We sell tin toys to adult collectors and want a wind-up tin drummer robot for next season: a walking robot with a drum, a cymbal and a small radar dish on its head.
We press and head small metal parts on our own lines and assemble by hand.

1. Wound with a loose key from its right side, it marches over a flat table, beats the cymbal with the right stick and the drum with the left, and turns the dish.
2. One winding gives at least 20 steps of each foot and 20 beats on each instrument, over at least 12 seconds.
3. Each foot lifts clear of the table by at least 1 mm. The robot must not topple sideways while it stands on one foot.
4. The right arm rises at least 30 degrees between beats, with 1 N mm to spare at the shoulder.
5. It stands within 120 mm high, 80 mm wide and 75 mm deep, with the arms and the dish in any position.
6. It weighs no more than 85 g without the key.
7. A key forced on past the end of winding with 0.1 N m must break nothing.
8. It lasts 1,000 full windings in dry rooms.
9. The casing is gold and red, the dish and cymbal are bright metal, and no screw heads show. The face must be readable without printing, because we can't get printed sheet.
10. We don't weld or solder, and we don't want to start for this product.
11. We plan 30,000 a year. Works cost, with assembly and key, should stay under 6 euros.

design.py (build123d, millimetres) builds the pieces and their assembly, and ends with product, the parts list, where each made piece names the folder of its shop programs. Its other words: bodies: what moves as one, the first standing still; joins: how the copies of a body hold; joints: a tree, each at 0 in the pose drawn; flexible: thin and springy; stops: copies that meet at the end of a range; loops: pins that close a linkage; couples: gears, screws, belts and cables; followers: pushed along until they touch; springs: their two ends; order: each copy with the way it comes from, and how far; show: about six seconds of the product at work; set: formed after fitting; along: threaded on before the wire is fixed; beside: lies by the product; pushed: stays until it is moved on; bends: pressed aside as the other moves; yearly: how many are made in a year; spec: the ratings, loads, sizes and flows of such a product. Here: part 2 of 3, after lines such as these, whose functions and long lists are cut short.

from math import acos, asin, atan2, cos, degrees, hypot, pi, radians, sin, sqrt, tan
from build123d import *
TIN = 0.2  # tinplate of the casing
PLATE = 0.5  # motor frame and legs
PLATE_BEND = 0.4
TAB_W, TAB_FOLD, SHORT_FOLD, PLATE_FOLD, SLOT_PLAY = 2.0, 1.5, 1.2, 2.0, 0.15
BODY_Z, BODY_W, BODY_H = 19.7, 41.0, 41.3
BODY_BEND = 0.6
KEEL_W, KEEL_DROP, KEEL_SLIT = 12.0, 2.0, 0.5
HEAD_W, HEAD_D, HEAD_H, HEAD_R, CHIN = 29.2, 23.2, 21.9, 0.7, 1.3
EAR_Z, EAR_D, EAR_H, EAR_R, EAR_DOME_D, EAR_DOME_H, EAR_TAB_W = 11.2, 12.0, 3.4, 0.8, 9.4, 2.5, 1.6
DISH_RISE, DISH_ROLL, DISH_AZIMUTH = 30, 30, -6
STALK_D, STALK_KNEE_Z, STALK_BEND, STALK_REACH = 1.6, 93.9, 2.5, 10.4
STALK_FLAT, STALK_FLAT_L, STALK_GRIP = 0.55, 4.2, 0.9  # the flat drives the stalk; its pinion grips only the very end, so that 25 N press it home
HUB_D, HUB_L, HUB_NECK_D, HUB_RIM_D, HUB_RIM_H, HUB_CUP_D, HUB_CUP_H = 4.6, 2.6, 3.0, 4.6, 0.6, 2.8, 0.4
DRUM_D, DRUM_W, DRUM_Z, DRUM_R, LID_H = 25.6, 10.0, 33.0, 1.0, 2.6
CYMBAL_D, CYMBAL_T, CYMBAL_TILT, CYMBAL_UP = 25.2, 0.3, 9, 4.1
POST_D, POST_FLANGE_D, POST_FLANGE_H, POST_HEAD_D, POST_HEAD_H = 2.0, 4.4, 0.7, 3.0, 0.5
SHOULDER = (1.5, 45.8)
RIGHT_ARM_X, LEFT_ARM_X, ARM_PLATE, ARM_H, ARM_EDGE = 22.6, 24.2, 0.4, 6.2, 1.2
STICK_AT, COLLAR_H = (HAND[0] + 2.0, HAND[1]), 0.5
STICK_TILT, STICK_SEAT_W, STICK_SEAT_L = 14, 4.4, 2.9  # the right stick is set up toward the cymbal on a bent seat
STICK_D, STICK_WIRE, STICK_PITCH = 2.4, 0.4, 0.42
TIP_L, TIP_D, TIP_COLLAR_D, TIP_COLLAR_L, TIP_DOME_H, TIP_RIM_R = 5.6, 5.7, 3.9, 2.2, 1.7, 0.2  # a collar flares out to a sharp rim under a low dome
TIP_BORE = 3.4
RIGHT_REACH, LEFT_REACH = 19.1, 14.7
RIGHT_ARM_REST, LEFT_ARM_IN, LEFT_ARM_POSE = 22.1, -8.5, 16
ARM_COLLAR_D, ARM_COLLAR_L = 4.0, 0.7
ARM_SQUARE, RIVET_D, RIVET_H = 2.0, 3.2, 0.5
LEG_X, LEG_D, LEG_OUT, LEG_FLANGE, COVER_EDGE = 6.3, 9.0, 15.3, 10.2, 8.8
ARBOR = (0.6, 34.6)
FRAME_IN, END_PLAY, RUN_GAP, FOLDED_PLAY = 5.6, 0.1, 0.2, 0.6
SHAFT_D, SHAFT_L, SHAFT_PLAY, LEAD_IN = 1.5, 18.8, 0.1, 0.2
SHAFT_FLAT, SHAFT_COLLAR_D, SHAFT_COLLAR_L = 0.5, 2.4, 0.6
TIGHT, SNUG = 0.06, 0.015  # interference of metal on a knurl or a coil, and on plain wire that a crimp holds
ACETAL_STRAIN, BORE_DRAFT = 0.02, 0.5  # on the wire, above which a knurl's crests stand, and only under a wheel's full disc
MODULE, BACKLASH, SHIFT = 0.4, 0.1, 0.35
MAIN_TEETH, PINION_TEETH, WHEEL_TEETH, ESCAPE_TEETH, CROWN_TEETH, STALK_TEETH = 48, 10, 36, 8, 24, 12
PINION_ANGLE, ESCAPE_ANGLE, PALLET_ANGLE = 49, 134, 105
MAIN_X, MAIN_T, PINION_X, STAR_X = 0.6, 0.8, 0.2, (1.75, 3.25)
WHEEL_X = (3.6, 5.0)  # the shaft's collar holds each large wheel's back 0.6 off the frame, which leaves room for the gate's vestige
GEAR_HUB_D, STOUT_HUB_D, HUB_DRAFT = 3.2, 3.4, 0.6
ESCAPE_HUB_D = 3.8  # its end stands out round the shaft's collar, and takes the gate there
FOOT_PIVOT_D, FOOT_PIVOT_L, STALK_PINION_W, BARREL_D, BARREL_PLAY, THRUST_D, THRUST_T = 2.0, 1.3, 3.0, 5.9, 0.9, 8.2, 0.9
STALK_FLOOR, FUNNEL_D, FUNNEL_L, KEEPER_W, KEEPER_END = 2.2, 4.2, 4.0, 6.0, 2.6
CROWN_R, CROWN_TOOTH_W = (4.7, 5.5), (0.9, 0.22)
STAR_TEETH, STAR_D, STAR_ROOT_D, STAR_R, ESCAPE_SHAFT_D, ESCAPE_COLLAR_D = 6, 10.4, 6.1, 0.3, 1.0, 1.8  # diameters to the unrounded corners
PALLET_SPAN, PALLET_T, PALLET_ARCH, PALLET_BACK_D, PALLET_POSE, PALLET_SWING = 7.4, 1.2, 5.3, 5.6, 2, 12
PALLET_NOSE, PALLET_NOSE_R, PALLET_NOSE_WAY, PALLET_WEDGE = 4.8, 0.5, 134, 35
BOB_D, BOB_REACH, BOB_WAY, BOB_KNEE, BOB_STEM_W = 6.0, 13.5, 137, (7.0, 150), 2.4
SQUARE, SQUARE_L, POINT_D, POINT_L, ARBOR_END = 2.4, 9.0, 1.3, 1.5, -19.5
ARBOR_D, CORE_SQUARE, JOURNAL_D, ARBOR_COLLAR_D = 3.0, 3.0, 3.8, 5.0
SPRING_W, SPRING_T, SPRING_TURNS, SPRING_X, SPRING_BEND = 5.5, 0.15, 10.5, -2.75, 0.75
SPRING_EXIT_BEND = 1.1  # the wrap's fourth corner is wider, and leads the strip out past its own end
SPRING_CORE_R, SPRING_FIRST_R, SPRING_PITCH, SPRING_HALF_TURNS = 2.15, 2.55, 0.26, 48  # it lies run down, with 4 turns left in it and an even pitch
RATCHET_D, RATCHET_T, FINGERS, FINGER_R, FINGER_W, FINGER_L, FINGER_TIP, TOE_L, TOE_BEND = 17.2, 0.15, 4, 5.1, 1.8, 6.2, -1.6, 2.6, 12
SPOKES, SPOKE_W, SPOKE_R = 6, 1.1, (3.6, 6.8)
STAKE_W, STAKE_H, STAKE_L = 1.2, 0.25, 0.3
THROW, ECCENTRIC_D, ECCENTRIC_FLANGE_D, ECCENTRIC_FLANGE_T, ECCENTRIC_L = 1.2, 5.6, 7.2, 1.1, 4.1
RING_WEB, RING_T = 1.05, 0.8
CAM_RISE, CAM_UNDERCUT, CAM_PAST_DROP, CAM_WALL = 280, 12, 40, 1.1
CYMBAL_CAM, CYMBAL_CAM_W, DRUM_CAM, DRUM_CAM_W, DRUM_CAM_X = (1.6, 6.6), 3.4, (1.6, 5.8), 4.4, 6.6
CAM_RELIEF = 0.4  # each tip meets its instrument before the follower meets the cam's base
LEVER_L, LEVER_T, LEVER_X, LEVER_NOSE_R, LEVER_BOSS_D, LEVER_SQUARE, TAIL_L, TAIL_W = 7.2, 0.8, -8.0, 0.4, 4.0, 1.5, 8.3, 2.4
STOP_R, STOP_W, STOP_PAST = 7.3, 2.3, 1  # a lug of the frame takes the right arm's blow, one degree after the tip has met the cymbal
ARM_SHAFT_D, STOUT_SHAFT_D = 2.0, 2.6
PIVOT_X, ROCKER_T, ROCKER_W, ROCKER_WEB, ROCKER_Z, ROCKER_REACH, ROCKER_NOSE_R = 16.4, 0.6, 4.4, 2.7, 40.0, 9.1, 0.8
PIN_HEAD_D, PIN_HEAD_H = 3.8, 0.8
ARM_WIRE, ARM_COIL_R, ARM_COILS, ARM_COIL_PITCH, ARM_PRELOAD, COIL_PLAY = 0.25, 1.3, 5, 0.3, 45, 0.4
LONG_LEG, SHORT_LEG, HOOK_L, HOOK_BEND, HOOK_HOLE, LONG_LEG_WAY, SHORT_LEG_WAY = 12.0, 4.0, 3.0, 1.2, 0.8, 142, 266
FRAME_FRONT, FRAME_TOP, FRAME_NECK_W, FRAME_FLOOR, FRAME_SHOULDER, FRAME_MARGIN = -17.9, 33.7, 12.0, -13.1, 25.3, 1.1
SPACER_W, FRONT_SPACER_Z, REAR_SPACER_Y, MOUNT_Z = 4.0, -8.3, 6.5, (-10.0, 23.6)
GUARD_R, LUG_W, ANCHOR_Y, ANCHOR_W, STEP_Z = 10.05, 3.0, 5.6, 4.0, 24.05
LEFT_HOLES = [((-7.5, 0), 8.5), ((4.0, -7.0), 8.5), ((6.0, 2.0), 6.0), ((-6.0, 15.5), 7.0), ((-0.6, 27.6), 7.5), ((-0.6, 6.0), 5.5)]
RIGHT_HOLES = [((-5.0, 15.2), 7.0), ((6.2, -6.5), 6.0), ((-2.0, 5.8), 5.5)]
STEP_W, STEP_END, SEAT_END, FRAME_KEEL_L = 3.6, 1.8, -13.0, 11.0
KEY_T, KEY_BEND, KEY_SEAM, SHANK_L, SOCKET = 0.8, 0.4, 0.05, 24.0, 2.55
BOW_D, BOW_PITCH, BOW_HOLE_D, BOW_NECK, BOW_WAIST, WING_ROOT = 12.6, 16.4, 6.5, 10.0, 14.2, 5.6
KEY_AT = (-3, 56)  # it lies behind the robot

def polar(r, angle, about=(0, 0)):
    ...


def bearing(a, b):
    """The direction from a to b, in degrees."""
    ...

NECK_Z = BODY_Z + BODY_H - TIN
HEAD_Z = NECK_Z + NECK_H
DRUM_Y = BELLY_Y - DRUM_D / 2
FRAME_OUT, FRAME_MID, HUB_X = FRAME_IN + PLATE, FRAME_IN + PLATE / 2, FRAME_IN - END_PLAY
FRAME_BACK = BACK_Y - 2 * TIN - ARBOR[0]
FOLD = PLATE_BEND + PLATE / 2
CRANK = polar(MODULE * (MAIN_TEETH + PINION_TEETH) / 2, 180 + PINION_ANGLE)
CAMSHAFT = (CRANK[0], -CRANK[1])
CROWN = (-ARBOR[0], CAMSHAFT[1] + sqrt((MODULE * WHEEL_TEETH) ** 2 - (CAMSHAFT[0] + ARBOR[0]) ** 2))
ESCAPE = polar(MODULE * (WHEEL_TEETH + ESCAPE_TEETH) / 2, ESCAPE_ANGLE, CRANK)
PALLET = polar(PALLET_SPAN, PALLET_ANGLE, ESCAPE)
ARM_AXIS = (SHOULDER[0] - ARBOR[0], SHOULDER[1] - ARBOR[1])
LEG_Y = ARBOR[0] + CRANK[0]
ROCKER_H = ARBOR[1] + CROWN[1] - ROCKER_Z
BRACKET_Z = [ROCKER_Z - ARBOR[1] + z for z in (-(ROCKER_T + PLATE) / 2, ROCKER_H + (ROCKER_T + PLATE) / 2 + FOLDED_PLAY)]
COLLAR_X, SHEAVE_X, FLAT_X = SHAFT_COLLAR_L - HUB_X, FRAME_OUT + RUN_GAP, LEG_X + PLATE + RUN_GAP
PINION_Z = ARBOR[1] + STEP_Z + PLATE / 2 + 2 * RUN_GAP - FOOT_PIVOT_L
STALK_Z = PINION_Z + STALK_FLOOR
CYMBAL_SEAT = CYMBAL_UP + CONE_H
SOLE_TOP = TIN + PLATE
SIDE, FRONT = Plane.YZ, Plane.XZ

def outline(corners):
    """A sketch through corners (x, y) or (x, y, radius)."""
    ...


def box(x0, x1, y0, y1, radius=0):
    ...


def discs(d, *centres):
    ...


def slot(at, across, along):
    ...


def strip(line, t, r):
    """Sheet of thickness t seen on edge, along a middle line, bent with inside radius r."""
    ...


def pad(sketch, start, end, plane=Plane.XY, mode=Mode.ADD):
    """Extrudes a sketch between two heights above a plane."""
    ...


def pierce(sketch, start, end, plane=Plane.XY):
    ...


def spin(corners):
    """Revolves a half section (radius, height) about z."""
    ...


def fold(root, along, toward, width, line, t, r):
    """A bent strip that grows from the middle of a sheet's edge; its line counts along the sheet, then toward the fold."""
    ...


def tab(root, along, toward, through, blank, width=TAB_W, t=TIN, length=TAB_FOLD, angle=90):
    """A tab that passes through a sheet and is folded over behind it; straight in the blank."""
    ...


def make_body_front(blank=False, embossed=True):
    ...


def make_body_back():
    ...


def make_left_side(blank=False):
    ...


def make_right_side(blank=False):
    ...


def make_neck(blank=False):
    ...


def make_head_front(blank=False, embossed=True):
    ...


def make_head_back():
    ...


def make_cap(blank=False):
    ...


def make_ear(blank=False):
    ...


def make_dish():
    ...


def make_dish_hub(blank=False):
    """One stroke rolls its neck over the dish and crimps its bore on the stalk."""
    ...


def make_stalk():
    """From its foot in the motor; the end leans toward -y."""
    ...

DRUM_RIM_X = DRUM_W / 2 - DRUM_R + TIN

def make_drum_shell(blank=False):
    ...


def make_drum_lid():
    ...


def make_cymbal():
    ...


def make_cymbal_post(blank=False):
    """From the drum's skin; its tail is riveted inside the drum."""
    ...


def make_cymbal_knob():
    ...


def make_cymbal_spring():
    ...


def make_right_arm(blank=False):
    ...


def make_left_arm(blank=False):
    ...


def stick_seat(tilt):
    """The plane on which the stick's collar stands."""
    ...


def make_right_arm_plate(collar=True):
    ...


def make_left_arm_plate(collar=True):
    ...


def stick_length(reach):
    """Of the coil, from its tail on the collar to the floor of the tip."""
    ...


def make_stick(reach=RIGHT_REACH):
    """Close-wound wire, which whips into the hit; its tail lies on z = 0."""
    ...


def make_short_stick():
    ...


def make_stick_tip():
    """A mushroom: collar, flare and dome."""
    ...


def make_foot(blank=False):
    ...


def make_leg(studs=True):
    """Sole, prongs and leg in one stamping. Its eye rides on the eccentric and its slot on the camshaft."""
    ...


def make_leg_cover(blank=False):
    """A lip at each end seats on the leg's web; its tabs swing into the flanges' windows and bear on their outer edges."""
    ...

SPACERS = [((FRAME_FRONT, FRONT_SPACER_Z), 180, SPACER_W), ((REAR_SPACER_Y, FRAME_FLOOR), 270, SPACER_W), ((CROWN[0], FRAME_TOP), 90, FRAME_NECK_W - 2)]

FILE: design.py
LONG_TIP = polar(LONG_LEG, LONG_LEG_WAY, polar(ARM_COIL_R, LONG_LEG_WAY + 90))
HOOK_AT = polar(SHORT_LEG, SHORT_LEG_WAY, polar(ARM_COIL_R, SHORT_LEG_WAY - 90))
HOOK_EYE = polar((HOOK_HOLE - ARM_WIRE) / 2 - 0.01, bearing((0, 0), HOOK_AT) + 90, HOOK_AT)  # the hook bears on its wall
SEAT_ANGLE = degrees(acos((FRAME_BACK - PLATE - ARM_WIRE / 2 - ARM_AXIS[0]) / hypot(*LONG_TIP)))
RIGHT_SPRING_TURN = 180 - SEAT_ANGLE - bearing((0, 0), LONG_TIP)
LEFT_SPRING_TURN = degrees(acos((FRAME_OUT + ARM_WIRE / 2 - PIVOT_X) / hypot(*LONG_TIP))) - bearing((0, 0), LONG_TIP)
TAIL_WAY = bearing((0, 0), HOOK_EYE) + RIGHT_SPRING_TURN
SPRING_START = SPRING_FIRST_R - SPRING_PITCH / 4
SPRING_OUT = SPRING_START + SPRING_PITCH * SPRING_HALF_TURNS / 2


def frame_plate(side, margin, blank):
    """What both plates have: outline, pivot holes and the tabs that hold the motor to the body's back."""
    keel = BODY_Z - KEEL_DROP + TIN - ARBOR[1] + 0.1
    front, floor, top = FRAME_FRONT - margin, FRAME_FLOOR - margin, FRAME_TOP + margin
    a, b = CROWN[0] - FRAME_NECK_W / 2, CROWN[0] + FRAME_NECK_W / 2
    x0, x1 = sorted((side * FRAME_IN, side * FRAME_OUT))
    lower = [(front, FRONT_SPACER_Z - 2.2), (CRANK[0] - FRAME_KEEL_L / 2, keel, 1), (CRANK[0] + FRAME_KEEL_L / 2, keel, 1), (0, floor, 1)]
    back = [(FRAME_BACK - BODY_BEND, floor), (FRAME_BACK, floor + BODY_BEND), (FRAME_BACK, FRAME_SHOULDER)]
    upper = [(b, FRAME_SHOULDER, 1), (b, top, 0.6), (a, top, 0.6), (a, FRAME_SHOULDER - 1, 2), (front, PALLET[1] + 3, 2)]
    pad(outline(lower + back + upper), x0, x1, SIDE)
    pierce(discs(SHAFT_D + SHAFT_PLAY, CRANK, CAMSHAFT, CROWN, PALLET, ARM_AXIS), x0, x1, SIDE)
    pierce(discs(ESCAPE_SHAFT_D + SHAFT_PLAY, ESCAPE), x0, x1, SIDE)
    pierce(discs(ARBOR_D + SHAFT_PLAY), x0, x1, SIDE)
    for at, d in LEFT_HOLES if side > 0 else RIGHT_HOLES:
        pierce(discs(d, at), x0, x1, SIDE)
    for z in MOUNT_Z:
        tab((side * FRAME_MID, FRAME_BACK, z), (0, 1, 0), (-side, 0, 0), TIN + 0.05, blank, t=PLATE, length=PLATE_FOLD)


def lug(side, at, way, width, end, window=True):
    """A lug of a frame plate, folded square at `at` and reaching to x = end, with the window it is cut from."""
    length = abs(end - side * FRAME_MID)
    root = polar(-FOLD - 0.3, way, at)
    if window:
        pierce(Location(root, way) * box(0, FOLD + length + 0.6, -width / 2 - 0.6, width / 2 + 0.6), -FRAME_OUT, FRAME_OUT, SIDE)
    fold((side * FRAME_MID, *root), (0, *polar(1, way)), (1 if end > side * FRAME_MID else -1, 0, 0), width, [(FOLD + 0.3, 0), (FOLD + 0.3, length)], PLATE, PLATE_BEND)


def make_right_frame(blank=False):
    with BuildPart() as part:
        frame_plate(-1, -FOLD, blank)
        for at, way, width in SPACERS:
            lug(-1, at, way, width, FRAME_IN, False)
            tab((FRAME_IN, *at), (1, 0, 0), (0, *polar(-1, way)), PLATE + 0.02, blank, t=PLATE, length=PLATE_FOLD)
        for way in (180, 270):  # guards that keep the let-down spring off the pinions
            lug(-1, polar(GUARD_R, way), way + 180, LUG_W, SPRING_X + SPRING_W / 2)
        lug(-1, (ANCHOR_Y, SPRING_OUT + SPRING_BEND), 90, ANCHOR_W, SPRING_X + SPRING_W / 2 + 0.4)  # the mainspring hooks over it
        lug(-1, (CROWN[0], STEP_Z), 90, STEP_W, STEP_END)  # foot bearing of the stalk
        lug(-1, (FRAME_BACK - PLATE / 2, polar(hypot(*LONG_TIP), SEAT_ANGLE, ARM_AXIS)[1] - 0.4), 0, LUG_W, SEAT_END)  # seat of the arm spring
        tail = 180 - TAIL_WAY + STOP_PAST
        lug(-1, polar((TAIL_W + STOP_W) / 2, tail + 90, polar(STOP_R, tail, ARM_AXIS)), tail, STOP_W, LEVER_X - LEVER_T - 0.4)  # the lever's tail strikes its edge
        pierce(discs(FOOT_PIVOT_D + SHAFT_PLAY, (0, CROWN[0])), STEP_Z - 1, STEP_Z + 1)
        pierce(discs(BARREL_D + BARREL_PLAY, (0, CROWN[0])), FRAME_TOP - 1, FRAME_TOP + 1)
    return part.part


def make_left_frame(blank=False):
    wing_y, (low, high) = FRAME_BACK - PLATE / 2, BRACKET_Z
    with BuildPart() as part:
        frame_plate(1, FRAME_MARGIN, blank)
        for at, way, _ in SPACERS:
            pierce(Location(at, way) * slot((0, 0), PLATE + 2 * SLOT_PLAY, TAB_W + SHAFT_PLAY), FRAME_IN, FRAME_OUT, SIDE)
        lug(1, (CROWN[0], FRAME_TOP + FRAME_MARGIN + FOLD), 90, KEEPER_W, KEEPER_END, False)  # keeps the stalk's pinion down
        # A wing along the body's back carries two ears for the rocker's pin
        lug(1, (wing_y, (low + high) / 2), 0, high - low - 2 * FOLD, PIVOT_X + ROCKER_W / 2)
        for z, way, d in ((low, -1, ARM_SHAFT_D), (high, 1, STOUT_SHAFT_D)):
            fold((PIVOT_X, wing_y, z - way * FOLD), (0, 0, way), (0, -1, 0), ROCKER_W, [(FOLD, 0), (FOLD, wing_y - ARM_AXIS[0])], PLATE, PLATE_BEND)
            pad(discs(ROCKER_W, (PIVOT_X, ARM_AXIS[0])), z - PLATE / 2, z + PLATE / 2)
            pierce(discs(d + SHAFT_PLAY, (PIVOT_X, ARM_AXIS[0])), z - 1, z + 1)
    return part.part


# Clockwork: each piece turns about its z, which lies along the robot's x
def gear(teeth, shift):
    """Involute teeth of 20 degrees, the first on +x."""
    pitch = MODULE * teeth / 2
    base, root, tip = pitch * cos(radians(20)), pitch + MODULE * (shift - 1.3), pitch + MODULE * (shift + (1.0 if shift < 0 else 0.9))
    roll = lambda r: tan(acos(base / r)) - acos(base / r)
    half = lambda r: degrees((pi * MODULE / 2 + 2 * shift * MODULE * tan(radians(20)) - BACKLASH / 2) / (2 * pitch) + roll(pitch) - roll(max(r, base)))
    radii = (root, (root + tip) / 2, tip)
    with BuildSketch() as sketch:
        with BuildLine():
            for k in range(teeth):
                a = 360 * k / teeth
                up, down = ([polar(r, a + way * half(r)) for r in radii] for way in (-1, 1))
                ThreePointArc(*up)
                Line(up[2], down[2])
                ThreePointArc(*down[::-1])
                Line(down[0], polar(root, a + 360 / teeth - half(root)))
        make_face()
    return sketch.sketch


def hub(start, end, d=GEAR_HUB_D):
    """A moulded hub that tapers from start to end."""
    spin([(0, start), (d / 2, start), (d / 2 - abs(end - start) * tan(radians(HUB_DRAFT)), end), (0, end)])


def bore(grip, start, end, d=SHAFT_D):
    """A wheel's bore: tight over the grip, and drafted clear of the shaft from there to both ends."""
    (a, b), r, slope = (grip[0], min(grip[1], end - LEAD_IN)), d / 2 * (1 - ACETAL_STRAIN), tan(radians(BORE_DRAFT))
    mouth = [(d / 2, b + LEAD_IN), (d / 2 + (end - b) * slope, end)] if end > grip[1] else [(r + LEAD_IN, end)]
    section = [(d / 2 + (a - start) * slope, start), (d / 2, a - LEAD_IN), (r, a), (r, b), *mouth]
    revolve(FRONT * outline([(0, start), *section, (0, end)]), Axis.Z, mode=Mode.SUBTRACT)


def ledge(flat, d, turn, mouth, floor):
    """What a shaft's flat bears on in its bore, from a ramp at the mouth down to the floor; it lies in the direction `turn`."""
    ramp = 2 * LEAD_IN * (1 if floor > mouth else -1)
    half = sqrt(d * d / 4 - flat * flat) + 0.05
    pad(outline([(d / 2 + 0.05, mouth), (d / 2 + 0.05, floor), (flat, floor), (flat, mouth + ramp)]), -half, half, FRONT.rotated((0, 0, turn)))


def socket(x, turn):
    """The blind D-shaped bore of a piece whose face lies at x: the shaft's end stops on its floor."""
    r, depth = SHAFT_D / 2 * (1 - ACETAL_STRAIN), SHAFT_L / 2 - x
    revolve(FRONT * outline([(0, 0), (r + 0.1, 0), (r, LEAD_IN), (r, depth), (0, depth)]), Axis.Z, mode=Mode.SUBTRACT)
    ledge(SHAFT_FLAT, SHAFT_D, turn, FLAT_X - x + LEAD_IN, depth)


def make_step_gear():
    with BuildPart() as part:
        pad(gear(WHEEL_TEETH, -SHIFT), *WHEEL_X)
        pad(gear(PINION_TEETH, SHIFT), PINION_X, WHEEL_X[0])
        hub(PINION_X, -HUB_X)
        bore(WHEEL_X, -HUB_X, WHEEL_X[1])
    return part.part


def star():
    step = 360 / STAR_TEETH
    return outline([c for k in range(STAR_TEETH) for c in ((*polar(STAR_D / 2, k * step), STAR_R), (*polar(STAR_ROOT_D / 2, (k + 0.5) * step), STAR_R))])


def make_escape_wheel():
    with BuildPart() as part:
        pad(star(), *STAR_X)
        pad(gear(ESCAPE_TEETH, SHIFT), STAR_X[1], HUB_X)
        hub(STAR_X[0], COLLAR_X, ESCAPE_HUB_D)
        bore(STAR_X, COLLAR_X, HUB_X, ESCAPE_SHAFT_D)
    return part.part


def make_crown_wheel():
    pitch = MODULE * (STALK_TEETH / 2 + SHIFT)
    tip, root = pitch - 0.8 * MODULE, pitch + 1.25 * MODULE
    with BuildPart() as part:
        pad(gear(WHEEL_TEETH, SHIFT), *WHEEL_X)
        spin([(CROWN_R[0], root), (CROWN_R[1], root), (CROWN_R[1], WHEEL_X[0]), (CROWN_R[0], WHEEL_X[0])])
        foot, crest = CROWN_TOOTH_W
        tooth = outline([(-foot / 2, root + 0.1), (-crest / 2, tip), (crest / 2, tip), (foot / 2, root + 0.1)])
        for k in range(CROWN_TEETH):
            pad(tooth, CROWN_R[0] + 0.02, CROWN_R[1] - 0.04, SIDE.rotated((0, 0, 360 * k / CROWN_TEETH)))
        hub(WHEEL_X[0], -HUB_X, STOUT_HUB_D)
        bore(WHEEL_X, -HUB_X, WHEEL_X[1])
    return part.part


THRUST_Z = ARBOR[1] + FRAME_TOP + PLATE / 2 - PINION_Z


def make_stalk_pinion():
    """It stands in the motor by itself; a funnel and a ramp lead the stalk in, down to the floor."""
    teeth, top, turn = FOOT_PIVOT_L + STALK_PINION_W, THRUST_Z + THRUST_T, DISH_AZIMUTH - STALK_TURN
    grip, clear, band = STALK_D / 2 * (1 - ACETAL_STRAIN), (STALK_D + SHAFT_PLAY / 2) / 2, STALK_FLOOR + STALK_GRIP
    barrel = BARREL_D / 2 + (THRUST_Z - teeth) * tan(radians(HUB_DRAFT))
    with BuildPart() as part:
        spin([(0, 0), (FOOT_PIVOT_D / 2 - LEAD_IN, 0), (FOOT_PIVOT_D / 2, LEAD_IN), (FOOT_PIVOT_D / 2, FOOT_PIVOT_L), (0, FOOT_PIVOT_L)])
        pad(gear(STALK_TEETH, SHIFT), FOOT_PIVOT_L, teeth)
        spin([(0, teeth), (BARREL_D / 2, teeth), (barrel, THRUST_Z), (THRUST_D / 2, THRUST_Z), (THRUST_D / 2, top), (0, top)])
        section = [(grip, STALK_FLOOR), (grip, band), (clear, band + LEAD_IN), (clear, top - FUNNEL_L), (FUNNEL_D / 2, top)]
        revolve(FRONT * outline([(0, STALK_FLOOR), *section, (0, top)]), Axis.Z, mode=Mode.SUBTRACT)
        ledge(STALK_FLAT + SNUG, STALK_D + SHAFT_PLAY / 2, turn, STALK_FLOOR + STALK_FLAT_L - LEAD_IN, STALK_FLOOR)
    return part.part


def make_pallet():
    """Two round noses span one and a half teeth of the star, which lies toward +x; the bob stands up behind the chest."""
    span, wedge = PALLET_NOSE_WAY, PALLET_WEDGE
    at = lambda r, a, radius: (*polar(r, a, (PALLET_SPAN, 0)), radius)
    nose = at(PALLET_NOSE - PALLET_NOSE_R / sin(radians(wedge)), span, PALLET_NOSE_R)
    half = [at(PALLET_ARCH, 172, 2), (*polar(2.3, span + wedge, nose), 0.6), nose, (*polar(2.1, span - wedge, nose), 0.6), (1.0, 4.7, 1.5), (-PALLET_BACK_D / 2, 2, 2)]
    bob = polar(BOB_REACH, BOB_WAY)
    with BuildPart() as part:
        pad(outline(half + [(x, -y, r) for x, y, r in half[::-1]]), 0, PALLET_T)
        pad(strip([(0, 0), polar(*BOB_KNEE), bob], BOB_STEM_W, 1), 0, PALLET_T)
        pad(discs(BOB_D, bob), 0, PALLET_T)
        pierce(discs(ARM_SHAFT_D - TIGHT), 0, PALLET_T)
    return part.part


def pin(*steps, point=(LEAD_IN, LEAD_IN)):
    """A round pin of steps (diameter, from, to), with a lead-in at both ends; point: the first one's depth and length."""
    corners = [(d / 2, z) for d, z0, z1 in steps for z in (z0, z1)]
    (r0, z0), (r1, z1) = corners[0], corners[-1]
    spin([(0, z0), (r0 - point[0], z0), (r0, z0 + point[1]), *corners[1:-1], (r1, z1 - LEAD_IN), (r1 - LEAD_IN, z1), (0, z1)])


def square_off(across, start, end):
    with BuildSketch(Plane.XY.offset(start)) as flats:
        Rectangle(3 * across, 3 * across)
        Rectangle(across, across, mode=Mode.SUBTRACT)
    extrude(flats.sketch, amount=end - start, mode=Mode.SUBTRACT)


def flatten(start, end):
    """The flat on +x of a shaft's end."""
    pierce(box(SHAFT_FLAT, SHAFT_D, -SHAFT_D, SHAFT_D), start, end)


PIVOT_END, RING_L = FRAME_OUT + 0.3, RING_T + 0.5
PALLET_X = (sum(STAR_X) - PALLET_T) / 2


def make_shaft(flats=True):
    end = SHAFT_L / 2
    with BuildPart() as part:
        pin((SHAFT_D, -end, WHEEL_X[1]), (SHAFT_COLLAR_D, WHEEL_X[1], HUB_X), (SHAFT_D, HUB_X, end))
        if flats:
            flatten(-end, -FLAT_X)
            flatten(FLAT_X, end)
    return part.part


def make_escape_shaft():
    with BuildPart() as part:
        pin((ESCAPE_SHAFT_D, -PIVOT_END, -HUB_X), (ESCAPE_COLLAR_D, -HUB_X, COLLAR_X), (ESCAPE_SHAFT_D, COLLAR_X, PIVOT_END))
    return part.part


def make_pallet_shaft():
    collar = PALLET_X - SHAFT_COLLAR_L
    with BuildPart() as part:
        pin((SHAFT_D, -PIVOT_END, -HUB_X), (ARM_SHAFT_D, -HUB_X, collar), (STOUT_SHAFT_D, collar, PALLET_X), (ARM_SHAFT_D, PALLET_X, HUB_X), (SHAFT_D, HUB_X, PIVOT_END))
    return part.part


RATCHET_X = MAIN_X - END_PLAY


def make_arbor(blank=False, flats=True):
    """Its point finds the key's socket. Four lugs are staked up from the inner square, behind the ratchet."""
    seat, back, r = MAIN_X + MAIN_T, RATCHET_X - RATCHET_T, CORE_SQUARE / 2
    with BuildPart() as part:
        pin((ARBOR_D, ARBOR_END, -HUB_X), (JOURNAL_D, -HUB_X, seat), (ARBOR_COLLAR_D, seat, seat + 1), (JOURNAL_D, seat + 1, HUB_X), (ARBOR_D, HUB_X, PIVOT_END),
            point=((ARBOR_D - POINT_D) / 2, POINT_L))
        if flats:
            square_off(SQUARE, ARBOR_END, ARBOR_END + SQUARE_L)
            square_off(CORE_SQUARE, -HUB_X, RATCHET_X)
        burr = outline([(r, back), (r + STAKE_H, back), (r + STAKE_H, back - STAKE_L / 2), (r, back - STAKE_L)])
        for turn in () if blank else range(0, 360, 90):
            pad(burr, -STAKE_W / 2, STAKE_W / 2, FRONT.rotated((0, 0, turn)))
    return part.part


def make_main_wheel():
    """Free on the arbor. The ratchet's toes drop into arc-shaped windows: they butt on the spokes to drive, and ride over them to wind."""
    face = FINGER_TIP - 0.03
    with BuildPart() as part:
        pad(gear(MAIN_TEETH, -SHIFT), 0, MAIN_T)
        pierce(discs(JOURNAL_D + SHAFT_PLAY), 0, MAIN_T)
        with BuildSketch() as windows:
            Circle(SPOKE_R[1])
            Circle(SPOKE_R[0], mode=Mode.SUBTRACT)
            with PolarLocations(0, SPOKES):
                add(box(0, 2 * SPOKE_R[1], face - SPOKE_W, face), mode=Mode.SUBTRACT)
            fillet(windows.vertices(), 0.3)
        extrude(amount=MAIN_T, mode=Mode.SUBTRACT)
    return part.part


def make_ratchet():
    """Its fingers point the way the spring unwinds; their toes stand 0.45 into the main wheel."""
    root, knee = FINGER_TIP + FINGER_L, FINGER_L - TOE_L
    with BuildPart() as part:
        pad(discs(RATCHET_D), -RATCHET_T, 0)
        with BuildSketch(Plane.XY.offset(-RATCHET_T)):
            Rectangle(CORE_SQUARE + 0.04, CORE_SQUARE + 0.04)
            Circle(JOURNAL_D / 2 + 0.02, mode=Mode.INTERSECT)
        extrude(amount=RATCHET_T, mode=Mode.SUBTRACT)
        for k in range(FINGERS):
            turn = Rot(0, 0, 360 * k / FINGERS)
            pierce(turn * box(FINGER_R - FINGER_W / 2 - 0.5, FINGER_R + FINGER_W / 2 + 0.5, FINGER_TIP - 0.6, root, 0.2), -RATCHET_T, 0)
            line = [(knee, 0), (FINGER_L, TOE_L * tan(radians(TOE_BEND)))]
            fold((turn * Pos(FINGER_R, root, -RATCHET_T / 2)).position, (turn * Pos(0, -1)).position, (0, 0, 1), FINGER_W, line, RATCHET_T, 5 * RATCHET_T)
    return part.part


def mainspring_coils():
    """Each half turn's radius, and the degrees by which it opens when free.
    The free spiral is so coiled that winding it solid strains the whole strip alike."""
    radii = [SPRING_FIRST_R + k * SPRING_PITCH / 2 for k in range(SPRING_HALF_TURNS)]
    solid = lambda k: sqrt(SPRING_CORE_R**2 + SPRING_T * sum(radii[:k]))
    return [(radius, 180 * (1 - radius * (1 / solid(k) - 2 * SPRING_TURNS / sum(radii)))) for k, radius in enumerate(radii)]


def mainspring_path():
    """Start, and steps (straight, bend, radius, opens by), clockwise from the wrap on the arbor's square out to the hook."""
    half = CORE_SQUARE / 2 + SPRING_T
    flat = half - SPRING_BEND
    steps = [(run, -90, SPRING_BEND, 0) for run in (flat + 0.2, 2 * flat, 2 * flat)]
    steps += [(2 * flat, -90, SPRING_EXIT_BEND, 0), (half + SPRING_START - flat - 2 * SPRING_EXIT_BEND, -90, flat + SPRING_EXIT_BEND, 0)]
    steps += [(0, -180, radius, opens) for radius, opens in mainspring_coils()]
    tail = ANCHOR_Y + ANCHOR_W / 2 - sqrt((SPRING_BEND - SPRING_T / 2) ** 2 - (PLATE / 2) ** 2)
    return (-half, -0.2), steps + [(tail, 180, SPRING_BEND, 0), (2.2, 0, 0, 0)]


def make_mainspring():
    (at, steps), way = mainspring_path(), 90
    beside = lambda p, a, side: polar(SPRING_T / 2, a + 90 * side, p)
    with BuildPart() as part:
        with BuildSketch():
            with BuildLine():
                Line(beside(at, way, -1), beside(at, way, 1))
                for straight, bend, radius, _ in steps:
                    start, at = at, polar(straight, way, at)
                    hand = 1 if bend > 0 else -1
                    centre = polar(radius, way + 90 * hand, at)
                    arc = [(polar(radius, way - 90 * hand + a, centre), way + a) for a in (0, bend / 2, bend)]
                    for side in (-1, 1):
                        if straight:
                            Line(beside(start, way, side), beside(at, way, side))
                        if bend:
                            ThreePointArc(*[beside(p, a, side) for p, a in arc])
                    at, way = arc[-1]
                Line(beside(at, way, -1), beside(at, way, 1))
            make_face()
        extrude(amount=SPRING_W / 2, both=True)
    return part.part


SHEAVE_T = FLAT_X - SHEAVE_X


def make_eccentric():
    """Its throw points to +x and its flat to +y, so that the two on one shaft can only stand opposed; the flange keeps the leg on."""
    with BuildPart() as part:
        pad(discs(ECCENTRIC_D, (THROW, 0)), 0, SHEAVE_T)
        pad(discs(ECCENTRIC_FLANGE_D, (THROW, 0)), SHEAVE_T, SHEAVE_T + ECCENTRIC_FLANGE_T)
        hub(SHEAVE_T + ECCENTRIC_FLANGE_T, ECCENTRIC_L, STOUT_HUB_D)
        socket(SHEAVE_X, 90)
    return part.part


def snail_radius(low, high, angle):
    """The cam's radius at an angle behind its drop."""
    return low + (high - low) * max(0, 1 - angle / CAM_RISE) ** 1.25


def snail(low, high, width, x, flat):
    """Seen from outside, both cams turn clockwise; the drop is on +x."""
    rise = [polar(snail_radius(low, high, a), -a) for a in range(0, CAM_RISE + 1, 20)]
    foot = polar(low, -CAM_UNDERCUT)
    with BuildPart() as part:
        with BuildSketch():
            with BuildLine():
                Spline(*rise)
                ThreePointArc(rise[-1], polar(low, (360 - CAM_RISE) / 2), foot)
                Line(foot, rise[0])
            make_face()
        extrude(amount=width)
        # Cored out to an even wall
        inner = SHAFT_D / 2 + CAM_WALL
        last = max(a for a in range(CAM_RISE) if snail_radius(low, high, a) > inner + CAM_WALL + 0.8)
        with BuildSketch(Plane.XY.offset(CAM_WALL)):
            with BuildLine():
                rim = Spline(*[polar(snail_radius(low, high, a) - CAM_WALL, -a) for a in (15, (15 + last) / 2, last)])
                hub_side = ThreePointArc(*[polar(inner, -a) for a in (last, (40 + last) / 2, 40)])
                Line(rim @ 1, hub_side @ 0)
                Line(hub_side @ 1, rim @ 0)
            make_face()
        extrude(amount=width, dir=(0, 0, 1), mode=Mode.SUBTRACT)
        socket(x, flat)
    return part.part


def make_cymbal_cam():
    return snail(*CYMBAL_CAM, CYMBAL_CAM_W, FLAT_X, 180 - CYMBAL_CAM_TURN)


def make_drum_cam():
    return snail(*DRUM_CAM, DRUM_CAM_W, DRUM_CAM_X, -DRUM_CAM_TURN)


# Seen from the right, from the shoulder: the camshaft, and the lever with its nose just clear of the cam's base
CAM_SEEN = (ARM_AXIS[0] - CAMSHAFT[0], CAMSHAFT[1] - ARM_AXIS[1])
lever_angle = lambda r: degrees(acos((hypot(*CAM_SEEN) ** 2 + LEVER_L**2 - (r + LEVER_NOSE_R) ** 2) / (2 * hypot(*CAM_SEEN) * LEVER_L)))
LEVER_WAY = bearing((0, 0), CAM_SEEN) + lever_angle(CYMBAL_CAM[0] + CAM_RELIEF)
RIGHT_ARM_SWING = lever_angle(CYMBAL_CAM[1]) - lever_angle(CYMBAL_CAM[0] + CAM_RELIEF)

def make_lever():
    """The cam lifts its beak; the arm spring hooks into its tail, which ends the fall on the frame's lug. Its square clocks it to the arm."""
    r, boss, tail = LEVER_NOSE_R, LEVER_BOSS_D / 2, TAIL_WAY - LEVER_WAY
    beak = [(0, -boss), (3.4, 0.45, 2), (LEVER_L - r - 0.1, 0.5, 0.4), (LEVER_L - r, -r, r - 0.02), (LEVER_L + r, -r, r - 0.02), (LEVER_L + r - 0.2, 1.9, 1.2), (0, boss)]
    with BuildPart() as part:
        pad(outline(beak), 0, LEVER_T)
        pad(discs(LEVER_BOSS_D), 0, LEVER_T)
        pad(Rot(0, 0, tail) * box(0, TAIL_L, -TAIL_W / 2, TAIL_W / 2, 0.4), 0, LEVER_T)
        pierce(Rot(0, 0, RIGHT_ARM_REST - LEVER_WAY) * slot((0, 0), LEVER_SQUARE - TIGHT, LEVER_SQUARE - TIGHT), 0, LEVER_T)
        pierce(discs(SHAFT_D + SHAFT_PLAY), 0, LEVER_T)  # it slips over the shaft's journals, and grips only beside the square's corners
        pierce(discs(HOOK_HOLE, polar(hypot(*HOOK_EYE), tail)), 0, LEVER_T)
    return part.part


ARM_COIL_TURN = 360 * ARM_COILS - (LONG_LEG_WAY - SHORT_LEG_WAY + 180) % 360
COIL_H = ARM_COIL_PITCH * ARM_COIL_TURN / 360
COIL_ROOM = HOOK_BEND + COIL_H + COIL_PLAY  # from the face that the hook enters to the shoulder that keeps the coil
RIVET_TAIL = RIVET_H * (pi * RIVET_D**2 / 4) / ARM_SQUARE**2


def arm_seat(face, blank):
    """The steps of a shaft from its collar outward: the arm plate lies on `face`, and the square is riveted over it."""
    out = face + ARM_PLATE
    end = [(STOUT_SHAFT_D, face, out + RIVET_TAIL)] if blank else [(STOUT_SHAFT_D, face, out), (RIVET_D, out, out + RIVET_H)]
    return [(ARM_COLLAR_D, face - ARM_COLLAR_L, face), *end]


def make_shoulder_shaft(blank=False, flats=True):
    """Its z points to the right. Spring and lever go on from the thin end, each up to a shoulder."""
    lever, end = LEVER_T - LEVER_X, -SHEAVE_X - RING_L
    with BuildPart() as part:
        pin((SHAFT_D, end, SHEAVE_X), (ARM_SHAFT_D, SHEAVE_X, lever + COIL_ROOM), (STOUT_SHAFT_D, lever + COIL_ROOM, RIGHT_ARM_X - ARM_COLLAR_L), *arm_seat(RIGHT_ARM_X, blank))
        if flats:
            flatten(end, -SHEAVE_X)
            square_off(LEVER_SQUARE, SHEAVE_X, lever)
            square_off(ARM_SQUARE, RIGHT_ARM_X, RIGHT_ARM_X + ARM_PLATE + RIVET_TAIL * blank)
    return part.part


NOSE_AT_REST = (-ROCKER_REACH, -DRUM_CAM[0] - CAM_RELIEF - ROCKER_NOSE_R - SHOULDER[0])
NOSE_R, NOSE_WAY = hypot(*NOSE_AT_REST), bearing((0, 0), NOSE_AT_REST) - LEFT_ARM_IN
LEFT_ARM_OUT = degrees(asin((DRUM_CAM[1] + ROCKER_NOSE_R + SHOULDER[0]) / NOSE_R)) - 180 - NOSE_WAY


def make_rocker():
    """Swings the left arm about an upright pin: the cam bears on its upper ear, the spring hooks into the lower."""
    hook = polar(hypot(*HOOK_EYE), bearing((0, 0), HOOK_EYE) + LEFT_SPRING_TURN - LEFT_ARM_POSE)
    t, r, nose = ROCKER_T / 2, ROCKER_W / 2, polar(NOSE_R, NOSE_WAY)
    finger = [polar(r, 160), (*polar(5.2, NOSE_WAY + 4), 3), (*polar(7.8, NOSE_WAY + 11), 1), polar(ROCKER_NOSE_R, NOSE_WAY + 150, nose),
              polar(ROCKER_NOSE_R, NOSE_WAY, nose), (*polar(NOSE_R - 0.2, NOSE_WAY + 22), 2), polar(r, 275)]
    with BuildPart() as part:
        pad(strip([(0, 0), (ROCKER_WEB, 0), (ROCKER_WEB, ROCKER_H), (0, ROCKER_H)], ROCKER_T, PLATE_BEND), -r, r, FRONT)
        for z in (0, ROCKER_H):
            pad(discs(ROCKER_W) & box(-r, 0, -r, r), z - t, z + t)
        pad(outline(finger), ROCKER_H - t, ROCKER_H + t)
        pad(discs(2 * ROCKER_NOSE_R, nose), ROCKER_H - t, ROCKER_H + t)
        pad(strip([(0, 0), hook], 2.6, 0), -t, t)
        pad(discs(2.6, hook), -t, t)
        pierce(discs(HOOK_HOLE, hook), -t, t)
        pierce(discs(ARM_SHAFT_D + SHAFT_PLAY), -t, t)
        pierce(discs(STOUT_SHAFT_D + SHAFT_PLAY), ROCKER_H - t, ROCKER_H + t)
        pierce(slot((0, SHOULDER[1] - ROCKER_Z), ARM_SQUARE + 0.04, ARM_SQUARE + 0.04), ROCKER_WEB - t, ROCKER_WEB + t, SIDE)
    return part.part


def make_shoulder_pin(blank=False, flats=True):
    """From the rocker's axis outward; its square ends are riveted in the rocker and in the arm plate."""
    inner, outer, arm = ROCKER_WEB - ROCKER_T / 2, ROCKER_WEB + ROCKER_T / 2, LEFT_ARM_X - PIVOT_X
    tail = inner - RIVET_TAIL * blank
    with BuildPart() as part:
        pin(*[(RIVET_D, inner - RIVET_H, inner)] * (not blank), (STOUT_SHAFT_D, tail, arm - ARM_COLLAR_L), *arm_seat(arm, blank))
        if flats:
            square_off(ARM_SQUARE, tail, outer)
            square_off(ARM_SQUARE, arm, arm + ARM_PLATE + RIVET_TAIL * blank)
    return part.part


ROCKER_PIN_Z = ARBOR[1] + BRACKET_Z[1] + PLATE / 2
ROCKER_PIN_GRIP = BRACKET_Z[1] - BRACKET_Z[0] + PLATE + FOLDED_PLAY / 2


def make_rocker_pin(flats=True):
    """From under its head. The arm spring sits on its thin part, and the shoulder above keeps the hook in the rocker."""
    coil, end = ROCKER_Z + ROCKER_T / 2 + COIL_ROOM - ROCKER_PIN_Z, -ROCKER_PIN_GRIP - RING_L
    with BuildPart() as part:
        pin((SHAFT_D, end, -ROCKER_PIN_GRIP), (ARM_SHAFT_D, -ROCKER_PIN_GRIP, coil), (STOUT_SHAFT_D, coil, 0), (PIN_HEAD_D, 0, PIN_HEAD_H))
        if flats:
            flatten(end, -ROCKER_PIN_GRIP)
    return part.part


def make_ring():
    """Its D-shaped hole stops where the shaft's flat ends."""
    with BuildPart() as part:
        pad(discs(SHAFT_D + 2 * RING_WEB), 0, RING_T)
        pierce(discs(SHAFT_D - TIGHT) & box(-SHAFT_D, SHAFT_FLAT, -SHAFT_D, SHAFT_D), 0, RING_T)
    return part.part


def make_arm_spring():
    """Left-hand coil with a hooked short leg on z = 0 and a long leg that bears on the frame; drawn as fitted."""
    start, height = polar(ARM_COIL_R, SHORT_LEG_WAY - 90), COIL_H
    with BuildPart() as part:
        pad(discs(2 * ARM_COIL_R + ARM_WIRE), -ARM_WIRE / 2 - 0.02, height + ARM_WIRE / 2 + 0.02)
        for points in ([(*HOOK_AT, -HOOK_L), (*HOOK_AT, 0), (*start, 0)], [(*LONG_TIP, height), (*polar(ARM_COIL_R, LONG_LEG_WAY + 90), height)]):
            with BuildLine() as leg:
                FilletPolyline(*points, radius=HOOK_BEND) if len(points) > 2 else Line(*points)
            with BuildSketch(Plane(origin=points[0], z_dir=Vector(points[1]) - Vector(points[0]))):
                Circle(ARM_WIRE / 2 - 0.005)
            sweep(path=leg.line)
        pierce(discs(2 * ARM_COIL_R - ARM_WIRE), -1, height + 1)
    return part.part


def make_key():
    """Its folded shank is a square socket for the arbor. Each wing of the bow is folded out of one of the shank's walls."""
    half, bend, lobe = (SOCKET + KEY_T) / 2, KEY_BEND + KEY_T / 2, (-BOW_NECK, BOW_PITCH / 2)
    z0, z1, root = KEY_T / 2, KEY_T / 2 + 2 * half, -KEY_T - WING_ROOT
    wing = half + bend + 0.5
    with BuildPart() as part:
        with BuildSketch(Plane.XY.offset(z1 - KEY_T / 2)) as bow:
            add(discs(BOW_D, lobe, (lobe[0], -lobe[1])))
            waist = [(-BOW_WAIST, lobe[1]), (-BOW_NECK + 2, lobe[1]), (-KEY_T, wing + KEY_T)]
            add(outline(waist + [(x, -y) for x, y in waist[::-1]]))
            fillet([v for v in bow.vertices() if v.X < -BOW_NECK and abs(v.Y) < lobe[1]], 4)
            add(discs(BOW_HOLE_D, lobe, (lobe[0], -lobe[1])), mode=Mode.SUBTRACT)
            add(box(root - KEY_T, 0, -wing, wing), mode=Mode.SUBTRACT)
            add(box(-2 * BOW_NECK, 0, -KEY_SEAM, KEY_SEAM), mode=Mode.SUBTRACT)
        extrude(amount=KEY_T)
        for lip, top, start, end in ((KEY_SEAM, z1, 0, SHANK_L), (wing, z1, root, -KEY_T), (None, z1 - bend - 0.3, -KEY_T, 0)):
            wall = [(lip, top)] * bool(lip) + [(half, top), (half, z0)]
            pad(strip([(-y, z) for y, z in wall] + wall[::-1], KEY_T, KEY_BEND), start, end, SIDE)
    return part.part


def meshed(phase, teeth, others, way):
    """The turn of a wheel that lies in the direction `way` from one whose first tooth stands at `phase`."""
    return way + 180 + 180 / others - (phase - way) * teeth / others


MAIN_TURN = 0
CRANK_TURN = meshed(MAIN_TURN, MAIN_TEETH, PINION_TEETH, bearing((0, 0), CRANK))
CAM_TURN = meshed(MAIN_TURN, MAIN_TEETH, PINION_TEETH, bearing((0, 0), CAMSHAFT))
ESCAPE_TURN = meshed(CRANK_TURN, WHEEL_TEETH, ESCAPE_TEETH, ESCAPE_ANGLE)
CROWN_TURN = meshed(CAM_TURN, WHEEL_TEETH, WHEEL_TEETH, bearing(CAMSHAFT, CROWN))
STALK_TURN = 180 / STALK_TEETH - (CROWN_TURN - 90) * CROWN_TEETH / STALK_TEETH
CYMBAL_CAM_TURN = bearing(CAM_SEEN, polar(LEVER_L, LEVER_WAY)) - CAM_PAST_DROP
LIFT = -polar(NOSE_R, NOSE_WAY + LEFT_ARM_POSE)[1] - ROCKER_NOSE_R - SHOULDER[0]
DRUM_CAM_TURN = 180 + CAM_RISE * (1 - ((LIFT - DRUM_CAM[0]) / (DRUM_CAM[1] - DRUM_CAM[0])) ** 0.8) + degrees(atan2(ROCKER_T / 2, LIFT)) + 1


def spot(at, x=0):
    """A place of the motor, in the robot."""
    return x, ARBOR[0] + at[0], ARBOR[1] + at[1]


def leftward(at, x=0, turn=0):
    return Plane(origin=spot(at, x), x_dir=(0, 1, 0), z_dir=(1, 0, 0)).location * Rot(0, 0, turn)


def rightward(at, x=0, turn=0):
    return Plane(origin=spot(at, x), x_dir=(0, -1, 0), z_dir=(-1, 0, 0)).location * Rot(0, 0, turn)


BODY, HEAD, MOTOR = Pos(0, 0, BODY_Z), Pos(0, 0, HEAD_Z), Pos(*spot((0, 0)))
LEFT_LEG, RIGHT_LEG = Pos(0, LEG_Y, 0), Pos(0, LEG_Y, 2 * THROW) * Rot(0, 0, 180)
ROCKER = Pos(PIVOT_X, SHOULDER[0], ROCKER_Z) * Rot(0, 0, LEFT_ARM_POSE)
RIGHT_ARM = rightward(ARM_AXIS, -RIGHT_ARM_X - ARM_PLATE, RIGHT_ARM_REST)
LEFT_ARM = ROCKER * Plane(origin=(LEFT_ARM_X + ARM_PLATE - PIVOT_X, 0, SHOULDER[1] - ROCKER_Z), x_dir=(0, -1, 0), z_dir=(-1, 0, 0)).location
RIGHT_TIP = RIGHT_ARM * stick_seat(STICK_TILT).location * Pos(0, 0, TIP_L - RIGHT_REACH - ARM_PLATE) * Rot(180, 0, 0)
LEFT_TIP = LEFT_ARM * Pos(*STICK_AT, LEFT_REACH + ARM_PLATE - TIP_L)
in_tip = lambda reach: Pos(0, 0, TIP_BORE - stick_length(reach) - STICK_WIRE / 2)
DRUM = Plane(origin=(DRUM_RIM_X, DRUM_Y, DRUM_Z), x_dir=(0, -1, 0), z_dir=(-1, 0, 0)).location
LID = Plane(origin=(DRUM_W / 2 - LID_H, DRUM_Y, DRUM_Z), x_dir=(0, -1, 0), z_dir=(1, 0, 0)).location
POST = Pos(0, DRUM_Y, DRUM_Z) * Rot(CYMBAL_TILT, 0, 0) * Pos(0, 0, DRUM_D / 2)
STALK = Pos(0, 0, STALK_Z) * Rot(0, 0, DISH_AZIMUTH)
DISH = STALK * Pos(0, 0, STALK_KNEE_Z - STALK_Z) * Rot(90 - DISH_RISE, 0, 0) * Pos(0, 0, STALK_REACH - HUB_RIM_H - 0.4) * Rot(0, 0, DISH_ROLL)
RIGHT_SPRING = rightward(ARM_AXIS, LEVER_X - LEVER_T - HOOK_BEND, RIGHT_SPRING_TURN)
LEFT_SPRING = Pos(PIVOT_X, SHOULDER[0], ROCKER_Z + ROCKER_T / 2 + HOOK_BEND) * Rot(0, 0, LEFT_SPRING_TURN)
KEY = Pos(*KEY_AT, SOCKET + 2 * KEY_T) * Rot(180, 0, 0)

if __name__ == "__main__":
    ear, foot, leg, cover, tip = make_ear(), make_foot(), make_leg(), make_leg_cover(), make_stick_tip()
    shaft, step_gear, eccentric, ring, arm_spring = make_shaft(), make_step_gear(), make_eccentric(), make_ring(), make_arm_spring()
    assembly = Compound(children=[
        BODY * make_body_front(),  # Body front-1
        BODY * make_body_back(),  # Body back-1
        BODY * make_left_side(),  # Left side-1
        BODY * make_right_side(),  # Right side-1
        Pos(0, 0, NECK_Z) * make_neck(),  # Neck-1
        HEAD * make_head_front(),  # Head front-1
        HEAD * make_head_back(),  # Head back-1
        HEAD * Pos(0, 0, HEAD_H) * make_cap(),  # Cap-1
        *[HEAD * Rot(0, 0, a) * Pos(HEAD_W / 2, 0, EAR_Z) * SIDE.location * ear for a in (0, 180)],  # Ear
        STALK * make_stalk(),  # Stalk-1
        DISH * make_dish(),  # Dish-1
        DISH * make_dish_hub(),  # Dish hub-1
        DRUM * make_drum_shell(),  # Drum shell-1
        LID * make_drum_lid(),  # Drum lid-1
        POST * make_cymbal_post(),  # Cymbal post-1
        POST * Pos(0, 0, POST_FLANGE_H) * make_cymbal_spring(),  # Cymbal spring-1
        POST * Pos(0, 0, CYMBAL_UP) * make_cymbal(),  # Cymbal-1
        POST * Pos(0, 0, CYMBAL_SEAT) * make_cymbal_knob(),  # Cymbal knob-1
        RIGHT_ARM * make_right_arm(),  # Right arm-1
        RIGHT_ARM * make_right_arm_plate(),  # Right arm plate-1
        LEFT_ARM * make_left_arm(),  # Left arm-1
        LEFT_ARM * make_left_arm_plate(),  # Left arm plate-1
        RIGHT_TIP * in_tip(RIGHT_REACH) * make_stick(),  # Stick-1
        LEFT_TIP * in_tip(LEFT_REACH) * make_short_stick(),  # Short stick-1
        *[place * tip for place in (RIGHT_TIP, LEFT_TIP)],  # Stick tip
        *[place * leg for place in (RIGHT_LEG, LEFT_LEG)],  # Leg
        *[place * cover for place in (RIGHT_LEG, LEFT_LEG)],  # Leg cover
        *[place * Pos(0, 0, SOLE_TOP) * foot for place in (RIGHT_LEG, LEFT_LEG)],  # Foot
        MOTOR * make_right_frame(),  # Right frame-1
        MOTOR * make_left_frame(),  # Left frame-1
        leftward((0, 0), 0, MAIN_TURN) * make_arbor(),  # Arbor-1
        leftward((0, 0), MAIN_X, MAIN_TURN) * make_main_wheel(),  # Main wheel-1
        leftward((0, 0), RATCHET_X, MAIN_TURN) * make_ratchet(),  # Ratchet-1
        leftward((0, 0), SPRING_X) * make_mainspring(),  # Mainspring-1
        *[leftward(at) * shaft for at in (CRANK, CAMSHAFT, CROWN)],  # Shaft
        *[leftward(at, 0, turn) * step_gear for at, turn in ((CRANK, CRANK_TURN), (CAMSHAFT, CAM_TURN))],  # Step gear
        leftward(CROWN, 0, CROWN_TURN) * make_crown_wheel(),  # Crown wheel-1
        Pos(0, 0, PINION_Z) * Rot(0, 0, STALK_TURN) * make_stalk_pinion(),  # Stalk pinion-1
        leftward(ESCAPE) * make_escape_shaft(),  # Escape shaft-1
        leftward(ESCAPE, 0, ESCAPE_TURN) * make_escape_wheel(),  # Escape wheel-1
        leftward(PALLET) * make_pallet_shaft(),  # Pallet shaft-1
        leftward(PALLET, PALLET_X, PALLET_ANGLE + 180 + PALLET_POSE) * make_pallet(),  # Pallet-1
        rightward(CRANK, -SHEAVE_X, 90) * eccentric,  # Eccentric-1
        leftward(CRANK, SHEAVE_X, -90) * eccentric,  # Eccentric-2
        rightward(CAMSHAFT, -FLAT_X, CYMBAL_CAM_TURN) * make_cymbal_cam(),  # Cymbal cam-1
        leftward(CROWN, DRUM_CAM_X, DRUM_CAM_TURN) * make_drum_cam(),  # Drum cam-1
        rightward(ARM_AXIS, 0, RIGHT_ARM_REST) * make_shoulder_shaft(),  # Shoulder shaft-1
        rightward(ARM_AXIS, LEVER_X, LEVER_WAY) * make_lever(),  # Lever-1
        ROCKER * make_rocker(),  # Rocker-1
        ROCKER * Pos(0, 0, SHOULDER[1] - ROCKER_Z) * SIDE.location * make_shoulder_pin(),  # Shoulder pin-1
        Pos(PIVOT_X, SHOULDER[0], ROCKER_PIN_Z) * make_rocker_pin(),  # Rocker pin-1
        *[place * arm_spring for place in (RIGHT_SPRING, LEFT_SPRING)],  # Arm spring
        leftward(CAMSHAFT, FLAT_X) * ring,  # Ring-1
        rightward(ARM_AXIS, SHEAVE_X + RING_T, RIGHT_ARM_REST) * ring,  # Ring-2
        Pos(PIVOT_X, SHOULDER[0], ROCKER_PIN_Z - ROCKER_PIN_GRIP - RING_T) * ring,  # Ring-3
        KEY * make_key(),  # Key-1
    ])

GOLD, RED, BRIGHT, SHEET, WIRE, BRASS, ACETAL = "#b48a22 paint", "#b3192b paint", "zinc steel", "steel DC01", "cold-heading steel C10C", "brass C260", "acetal (POM)"
PIECES = [
    (SHEET, GOLD, ["Body front", "Body back", "Left side", "Right side", "Head front", "Head back", "Right arm", "Left arm", "Leg cover"]),
    (SHEET, RED, ["Neck", "Cap", "Ear", "Drum shell", "Drum lid", "Foot"]),
    (SHEET, BRIGHT, ["Dish", "Cymbal", "Right arm plate", "Left arm plate", "Leg", "Right frame", "Left frame", "Main wheel", "Pallet", "Lever", "Rocker", "Key"]),
    (WIRE, BRIGHT, ["Stalk", "Arbor", "Shaft", "Escape shaft", "Pallet shaft", "Shoulder shaft", "Shoulder pin", "Rocker pin"]),
    (BRASS, "brass", ["Dish hub", "Cymbal post", "Cymbal knob", "Stick tip", "Ring"]),
    ("spring steel", "blackened steel", ["Stick", "Short stick", "Mainspring", "Ratchet", "Arm spring", "Cymbal spring"]),
    (ACETAL, "white plastic", ["Step gear", "Crown wheel", "Stalk pinion", "Escape wheel", "Eccentric", "Cymbal cam", "Drum cam"]),
]

X, Y, Z = (1, 0, 0), (0, 1, 0), (0, 0, 1)
LEFT, RIGHT, BEHIND, AHEAD, ABOVE, BELOW = X, (-1, 0, 0), Y, (0, -1, 0), Z, (0, 0, -1)


def point(place, *at):
    return [round(v, 3) for v in (place * Pos(*at)).position]


def way(place, *to):
    return [round(v, 4) for v in (place * Pos(*to)).position - place.position]


def put(copies, source=None, travel=30):
    return {"put": copies.split(", "), **({"from": source, "travel": travel} if source else {})}


def group(name, *steps):
    return {"group": name, "steps": list(steps)}


def hinge(name, on, moves, at, axis=X, **more):
    return {"name": name, "type": "hinge", "on": on, "moves": moves, "at": at, "axis": axis, **more}


def arm_steps(side, stick, k, tip):
    return group(f"{side} arm", put(f"{side} arm plate-1"), put(stick, way(tip, 0, 0, -1)), put(f"Stick tip-{k}", way(tip, 0, 0, 1)))


def leg_steps(k, outward):
    return group(f"leg {k}", put(f"Leg-{k}"), put(f"Leg cover-{k}", (outward, 0, 0)), {"put": [f"Foot-{k}"], "path": [[0, 0, 3], [25 * outward, 0, 0]]})


PRESSED = [
    ("Shaft-1", "Step gear-1"), ("Shaft-1", "Eccentric-1"), ("Shaft-1", "Eccentric-2"), ("Shaft-2", "Step gear-2"), ("Shaft-2", "Cymbal cam-1"), ("Shaft-2", "Ring-1"),
    ("Shaft-3", "Crown wheel-1"), ("Shaft-3", "Drum cam-1"), ("Escape shaft-1", "Escape wheel-1"), ("Pallet shaft-1", "Pallet-1"),
    ("Stalk-1", "Stalk pinion-1"), ("Cymbal post-1", "Cymbal knob-1"), ("Rocker pin-1", "Ring-3"), ("Shoulder shaft-1", "Lever-1"), ("Shoulder shaft-1", "Ring-2"),
    ("Stick-1", "Right arm plate-1"), ("Stick-1", "Stick tip-1"), ("Short stick-1", "Left arm plate-1"), ("Short stick-1", "Stick tip-2"),
]
CRIMPED = [("Dish hub-1", "Stalk-1")]
STAKED = [
    ("Right frame-1", "Left frame-1"), ("Right frame-1", "Body back-1"), ("Left frame-1", "Body back-1"),
    *[(f"{side} side-1", f"Body {half}-1") for side in ("Left", "Right") for half in ("front", "back")],
    *[("Neck-1", other) for other in ("Body front-1", "Body back-1", "Head front-1", "Head back-1")],
    ("Head front-1", "Head back-1"), ("Cap-1", "Head front-1"), ("Cap-1", "Head back-1"), ("Ear-1", "Head front-1"), ("Ear-2", "Head front-1"),
    ("Body front-1", "Drum shell-1"), ("Drum shell-1", "Drum lid-1"), ("Cymbal post-1", "Drum shell-1"), ("Dish hub-1", "Dish-1"), ("Shoulder pin-1", "Rocker-1"),
    ("Arbor-1", "Ratchet-1"), ("Shoulder shaft-1", "Right arm plate-1"), ("Shoulder pin-1", "Left arm plate-1"),
    ("Right arm-1", "Right arm plate-1"), ("Left arm-1", "Left arm plate-1"), *[(f"{piece}-{k}", f"Leg-{k}") for piece in ("Leg cover", "Foot") for k in (1, 2)],
]
SET = {first.rpartition("-")[0] for first, _ in STAKED}
SPRINGY = {"Stick", "Short stick", "Mainspring", "Ratchet", "Arm spring"}

product = {
    "name": "Wind-up tin drummer robot",
    "yearly": 30000,
    "pieces": {
        name: {"folder": name.lower().replace(" ", "_"), "material": material, "finish": finish, **({"set": True} if name in SET else {}), **({"flexible": True} if name in SPRINGY else {})}
        for material, finish, names in PIECES for name in names
    },
    "bodies": {
        "body": ["Body front-1"],
        "main wheel": ["Main wheel-1"],
        "arbor": ["Arbor-1", "Ratchet-1"],
        "crankshaft": ["Shaft-1", "Step gear-1", "Eccentric-1", "Eccentric-2"],
        "camshaft": ["Shaft-2", "Step gear-2", "Cymbal cam-1", "Ring-1"],
        "crown shaft": ["Shaft-3", "Crown wheel-1", "Drum cam-1"],
        "escape wheel": ["Escape shaft-1", "Escape wheel-1"],
        "pallet": ["Pallet shaft-1", "Pallet-1"],
        "dish": ["Stalk-1", "Stalk pinion-1", "Dish hub-1", "Dish-1"],
        "right leg": ["Leg-1", "Leg cover-1", "Foot-1"],
        "left leg": ["Leg-2", "Leg cover-2", "Foot-2"],
        "right arm": ["Shoulder shaft-1", "Lever-1", "Ring-2", "Right arm plate-1", "Right arm-1", "Stick-1", "Stick tip-1"],
        "left arm": ["Rocker-1", "Shoulder pin-1", "Left arm plate-1", "Left arm-1", "Short stick-1", "Stick tip-2"],
    },
    "joins": [[*pair, kind] for kind, pairs in (("press", PRESSED), ("crimp", CRIMPED), ("stake", STAKED)) for pair in pairs],
    "joints": [
        hinge("run", "body", "main wheel", spot((0, 0)), RIGHT),
        hinge("wind", "main wheel", "arbor", spot((0, 0))),
        hinge("crank", "body", "crankshaft", spot(CRANK)),
        hinge("cam", "body", "camshaft", spot(CAMSHAFT)),
        hinge("crown", "body", "crown shaft", spot(CROWN)),
        hinge("escape", "body", "escape wheel", spot(ESCAPE)),
        hinge("pallet", "body", "pallet", spot(PALLET), range=[-PALLET_SWING - PALLET_POSE, PALLET_SWING - PALLET_POSE]),
        hinge("dish", "body", "dish", (0, 0, PINION_Z + FOOT_PIVOT_L), Z),
        hinge("right leg", "crankshaft", "right leg", spot(polar(THROW, 90, CRANK), -LEG_X - PLATE / 2)),
        hinge("left leg", "crankshaft", "left leg", spot(polar(THROW, 270, CRANK), LEG_X + PLATE / 2)),
        hinge("right shoulder", "body", "right arm", spot(ARM_AXIS), RIGHT, range=[0, RIGHT_ARM_SWING]),
        hinge("left shoulder", "body", "left arm", (PIVOT_X, *SHOULDER), Z, range=[LEFT_ARM_IN - LEFT_ARM_POSE, LEFT_ARM_OUT - LEFT_ARM_POSE]),
    ],
    "stops": [
        {"joint": "right shoulder", "at": 0, "between": ["Stick tip-1", "Cymbal-1"]},
        {"joint": "left shoulder", "at": LEFT_ARM_IN - LEFT_ARM_POSE, "between": ["Stick tip-2", "Drum lid-1"]},
    ],
    "loops": [{"between": [f"{side} leg", "camshaft"], "type": "slot", "at": spot(CAMSHAFT, k * (LEG_X + PLATE / 2)), "axis": X, "along": Z} for side, k in (("right", -1), ("left", 1))],
    "couples": [
        {"follows": "crank", "drive": "run", "ratio": MAIN_TEETH / PINION_TEETH, "between": ["Step gear-1", "Main wheel-1"]},
        {"follows": "cam", "drive": "run", "ratio": MAIN_TEETH / PINION_TEETH, "between": ["Step gear-2", "Main wheel-1"]},
        {"follows": "escape", "drive": "crank", "ratio": -WHEEL_TEETH / ESCAPE_TEETH, "between": ["Escape wheel-1", "Step gear-1"]},
        {"follows": "crown", "drive": "cam", "ratio": -1, "between": ["Crown wheel-1", "Step gear-2"]},
        {"follows": "dish", "drive": "crown", "ratio": -CROWN_TEETH / STALK_TEETH, "between": ["Stalk pinion-1", "Crown wheel-1"]},
    ],
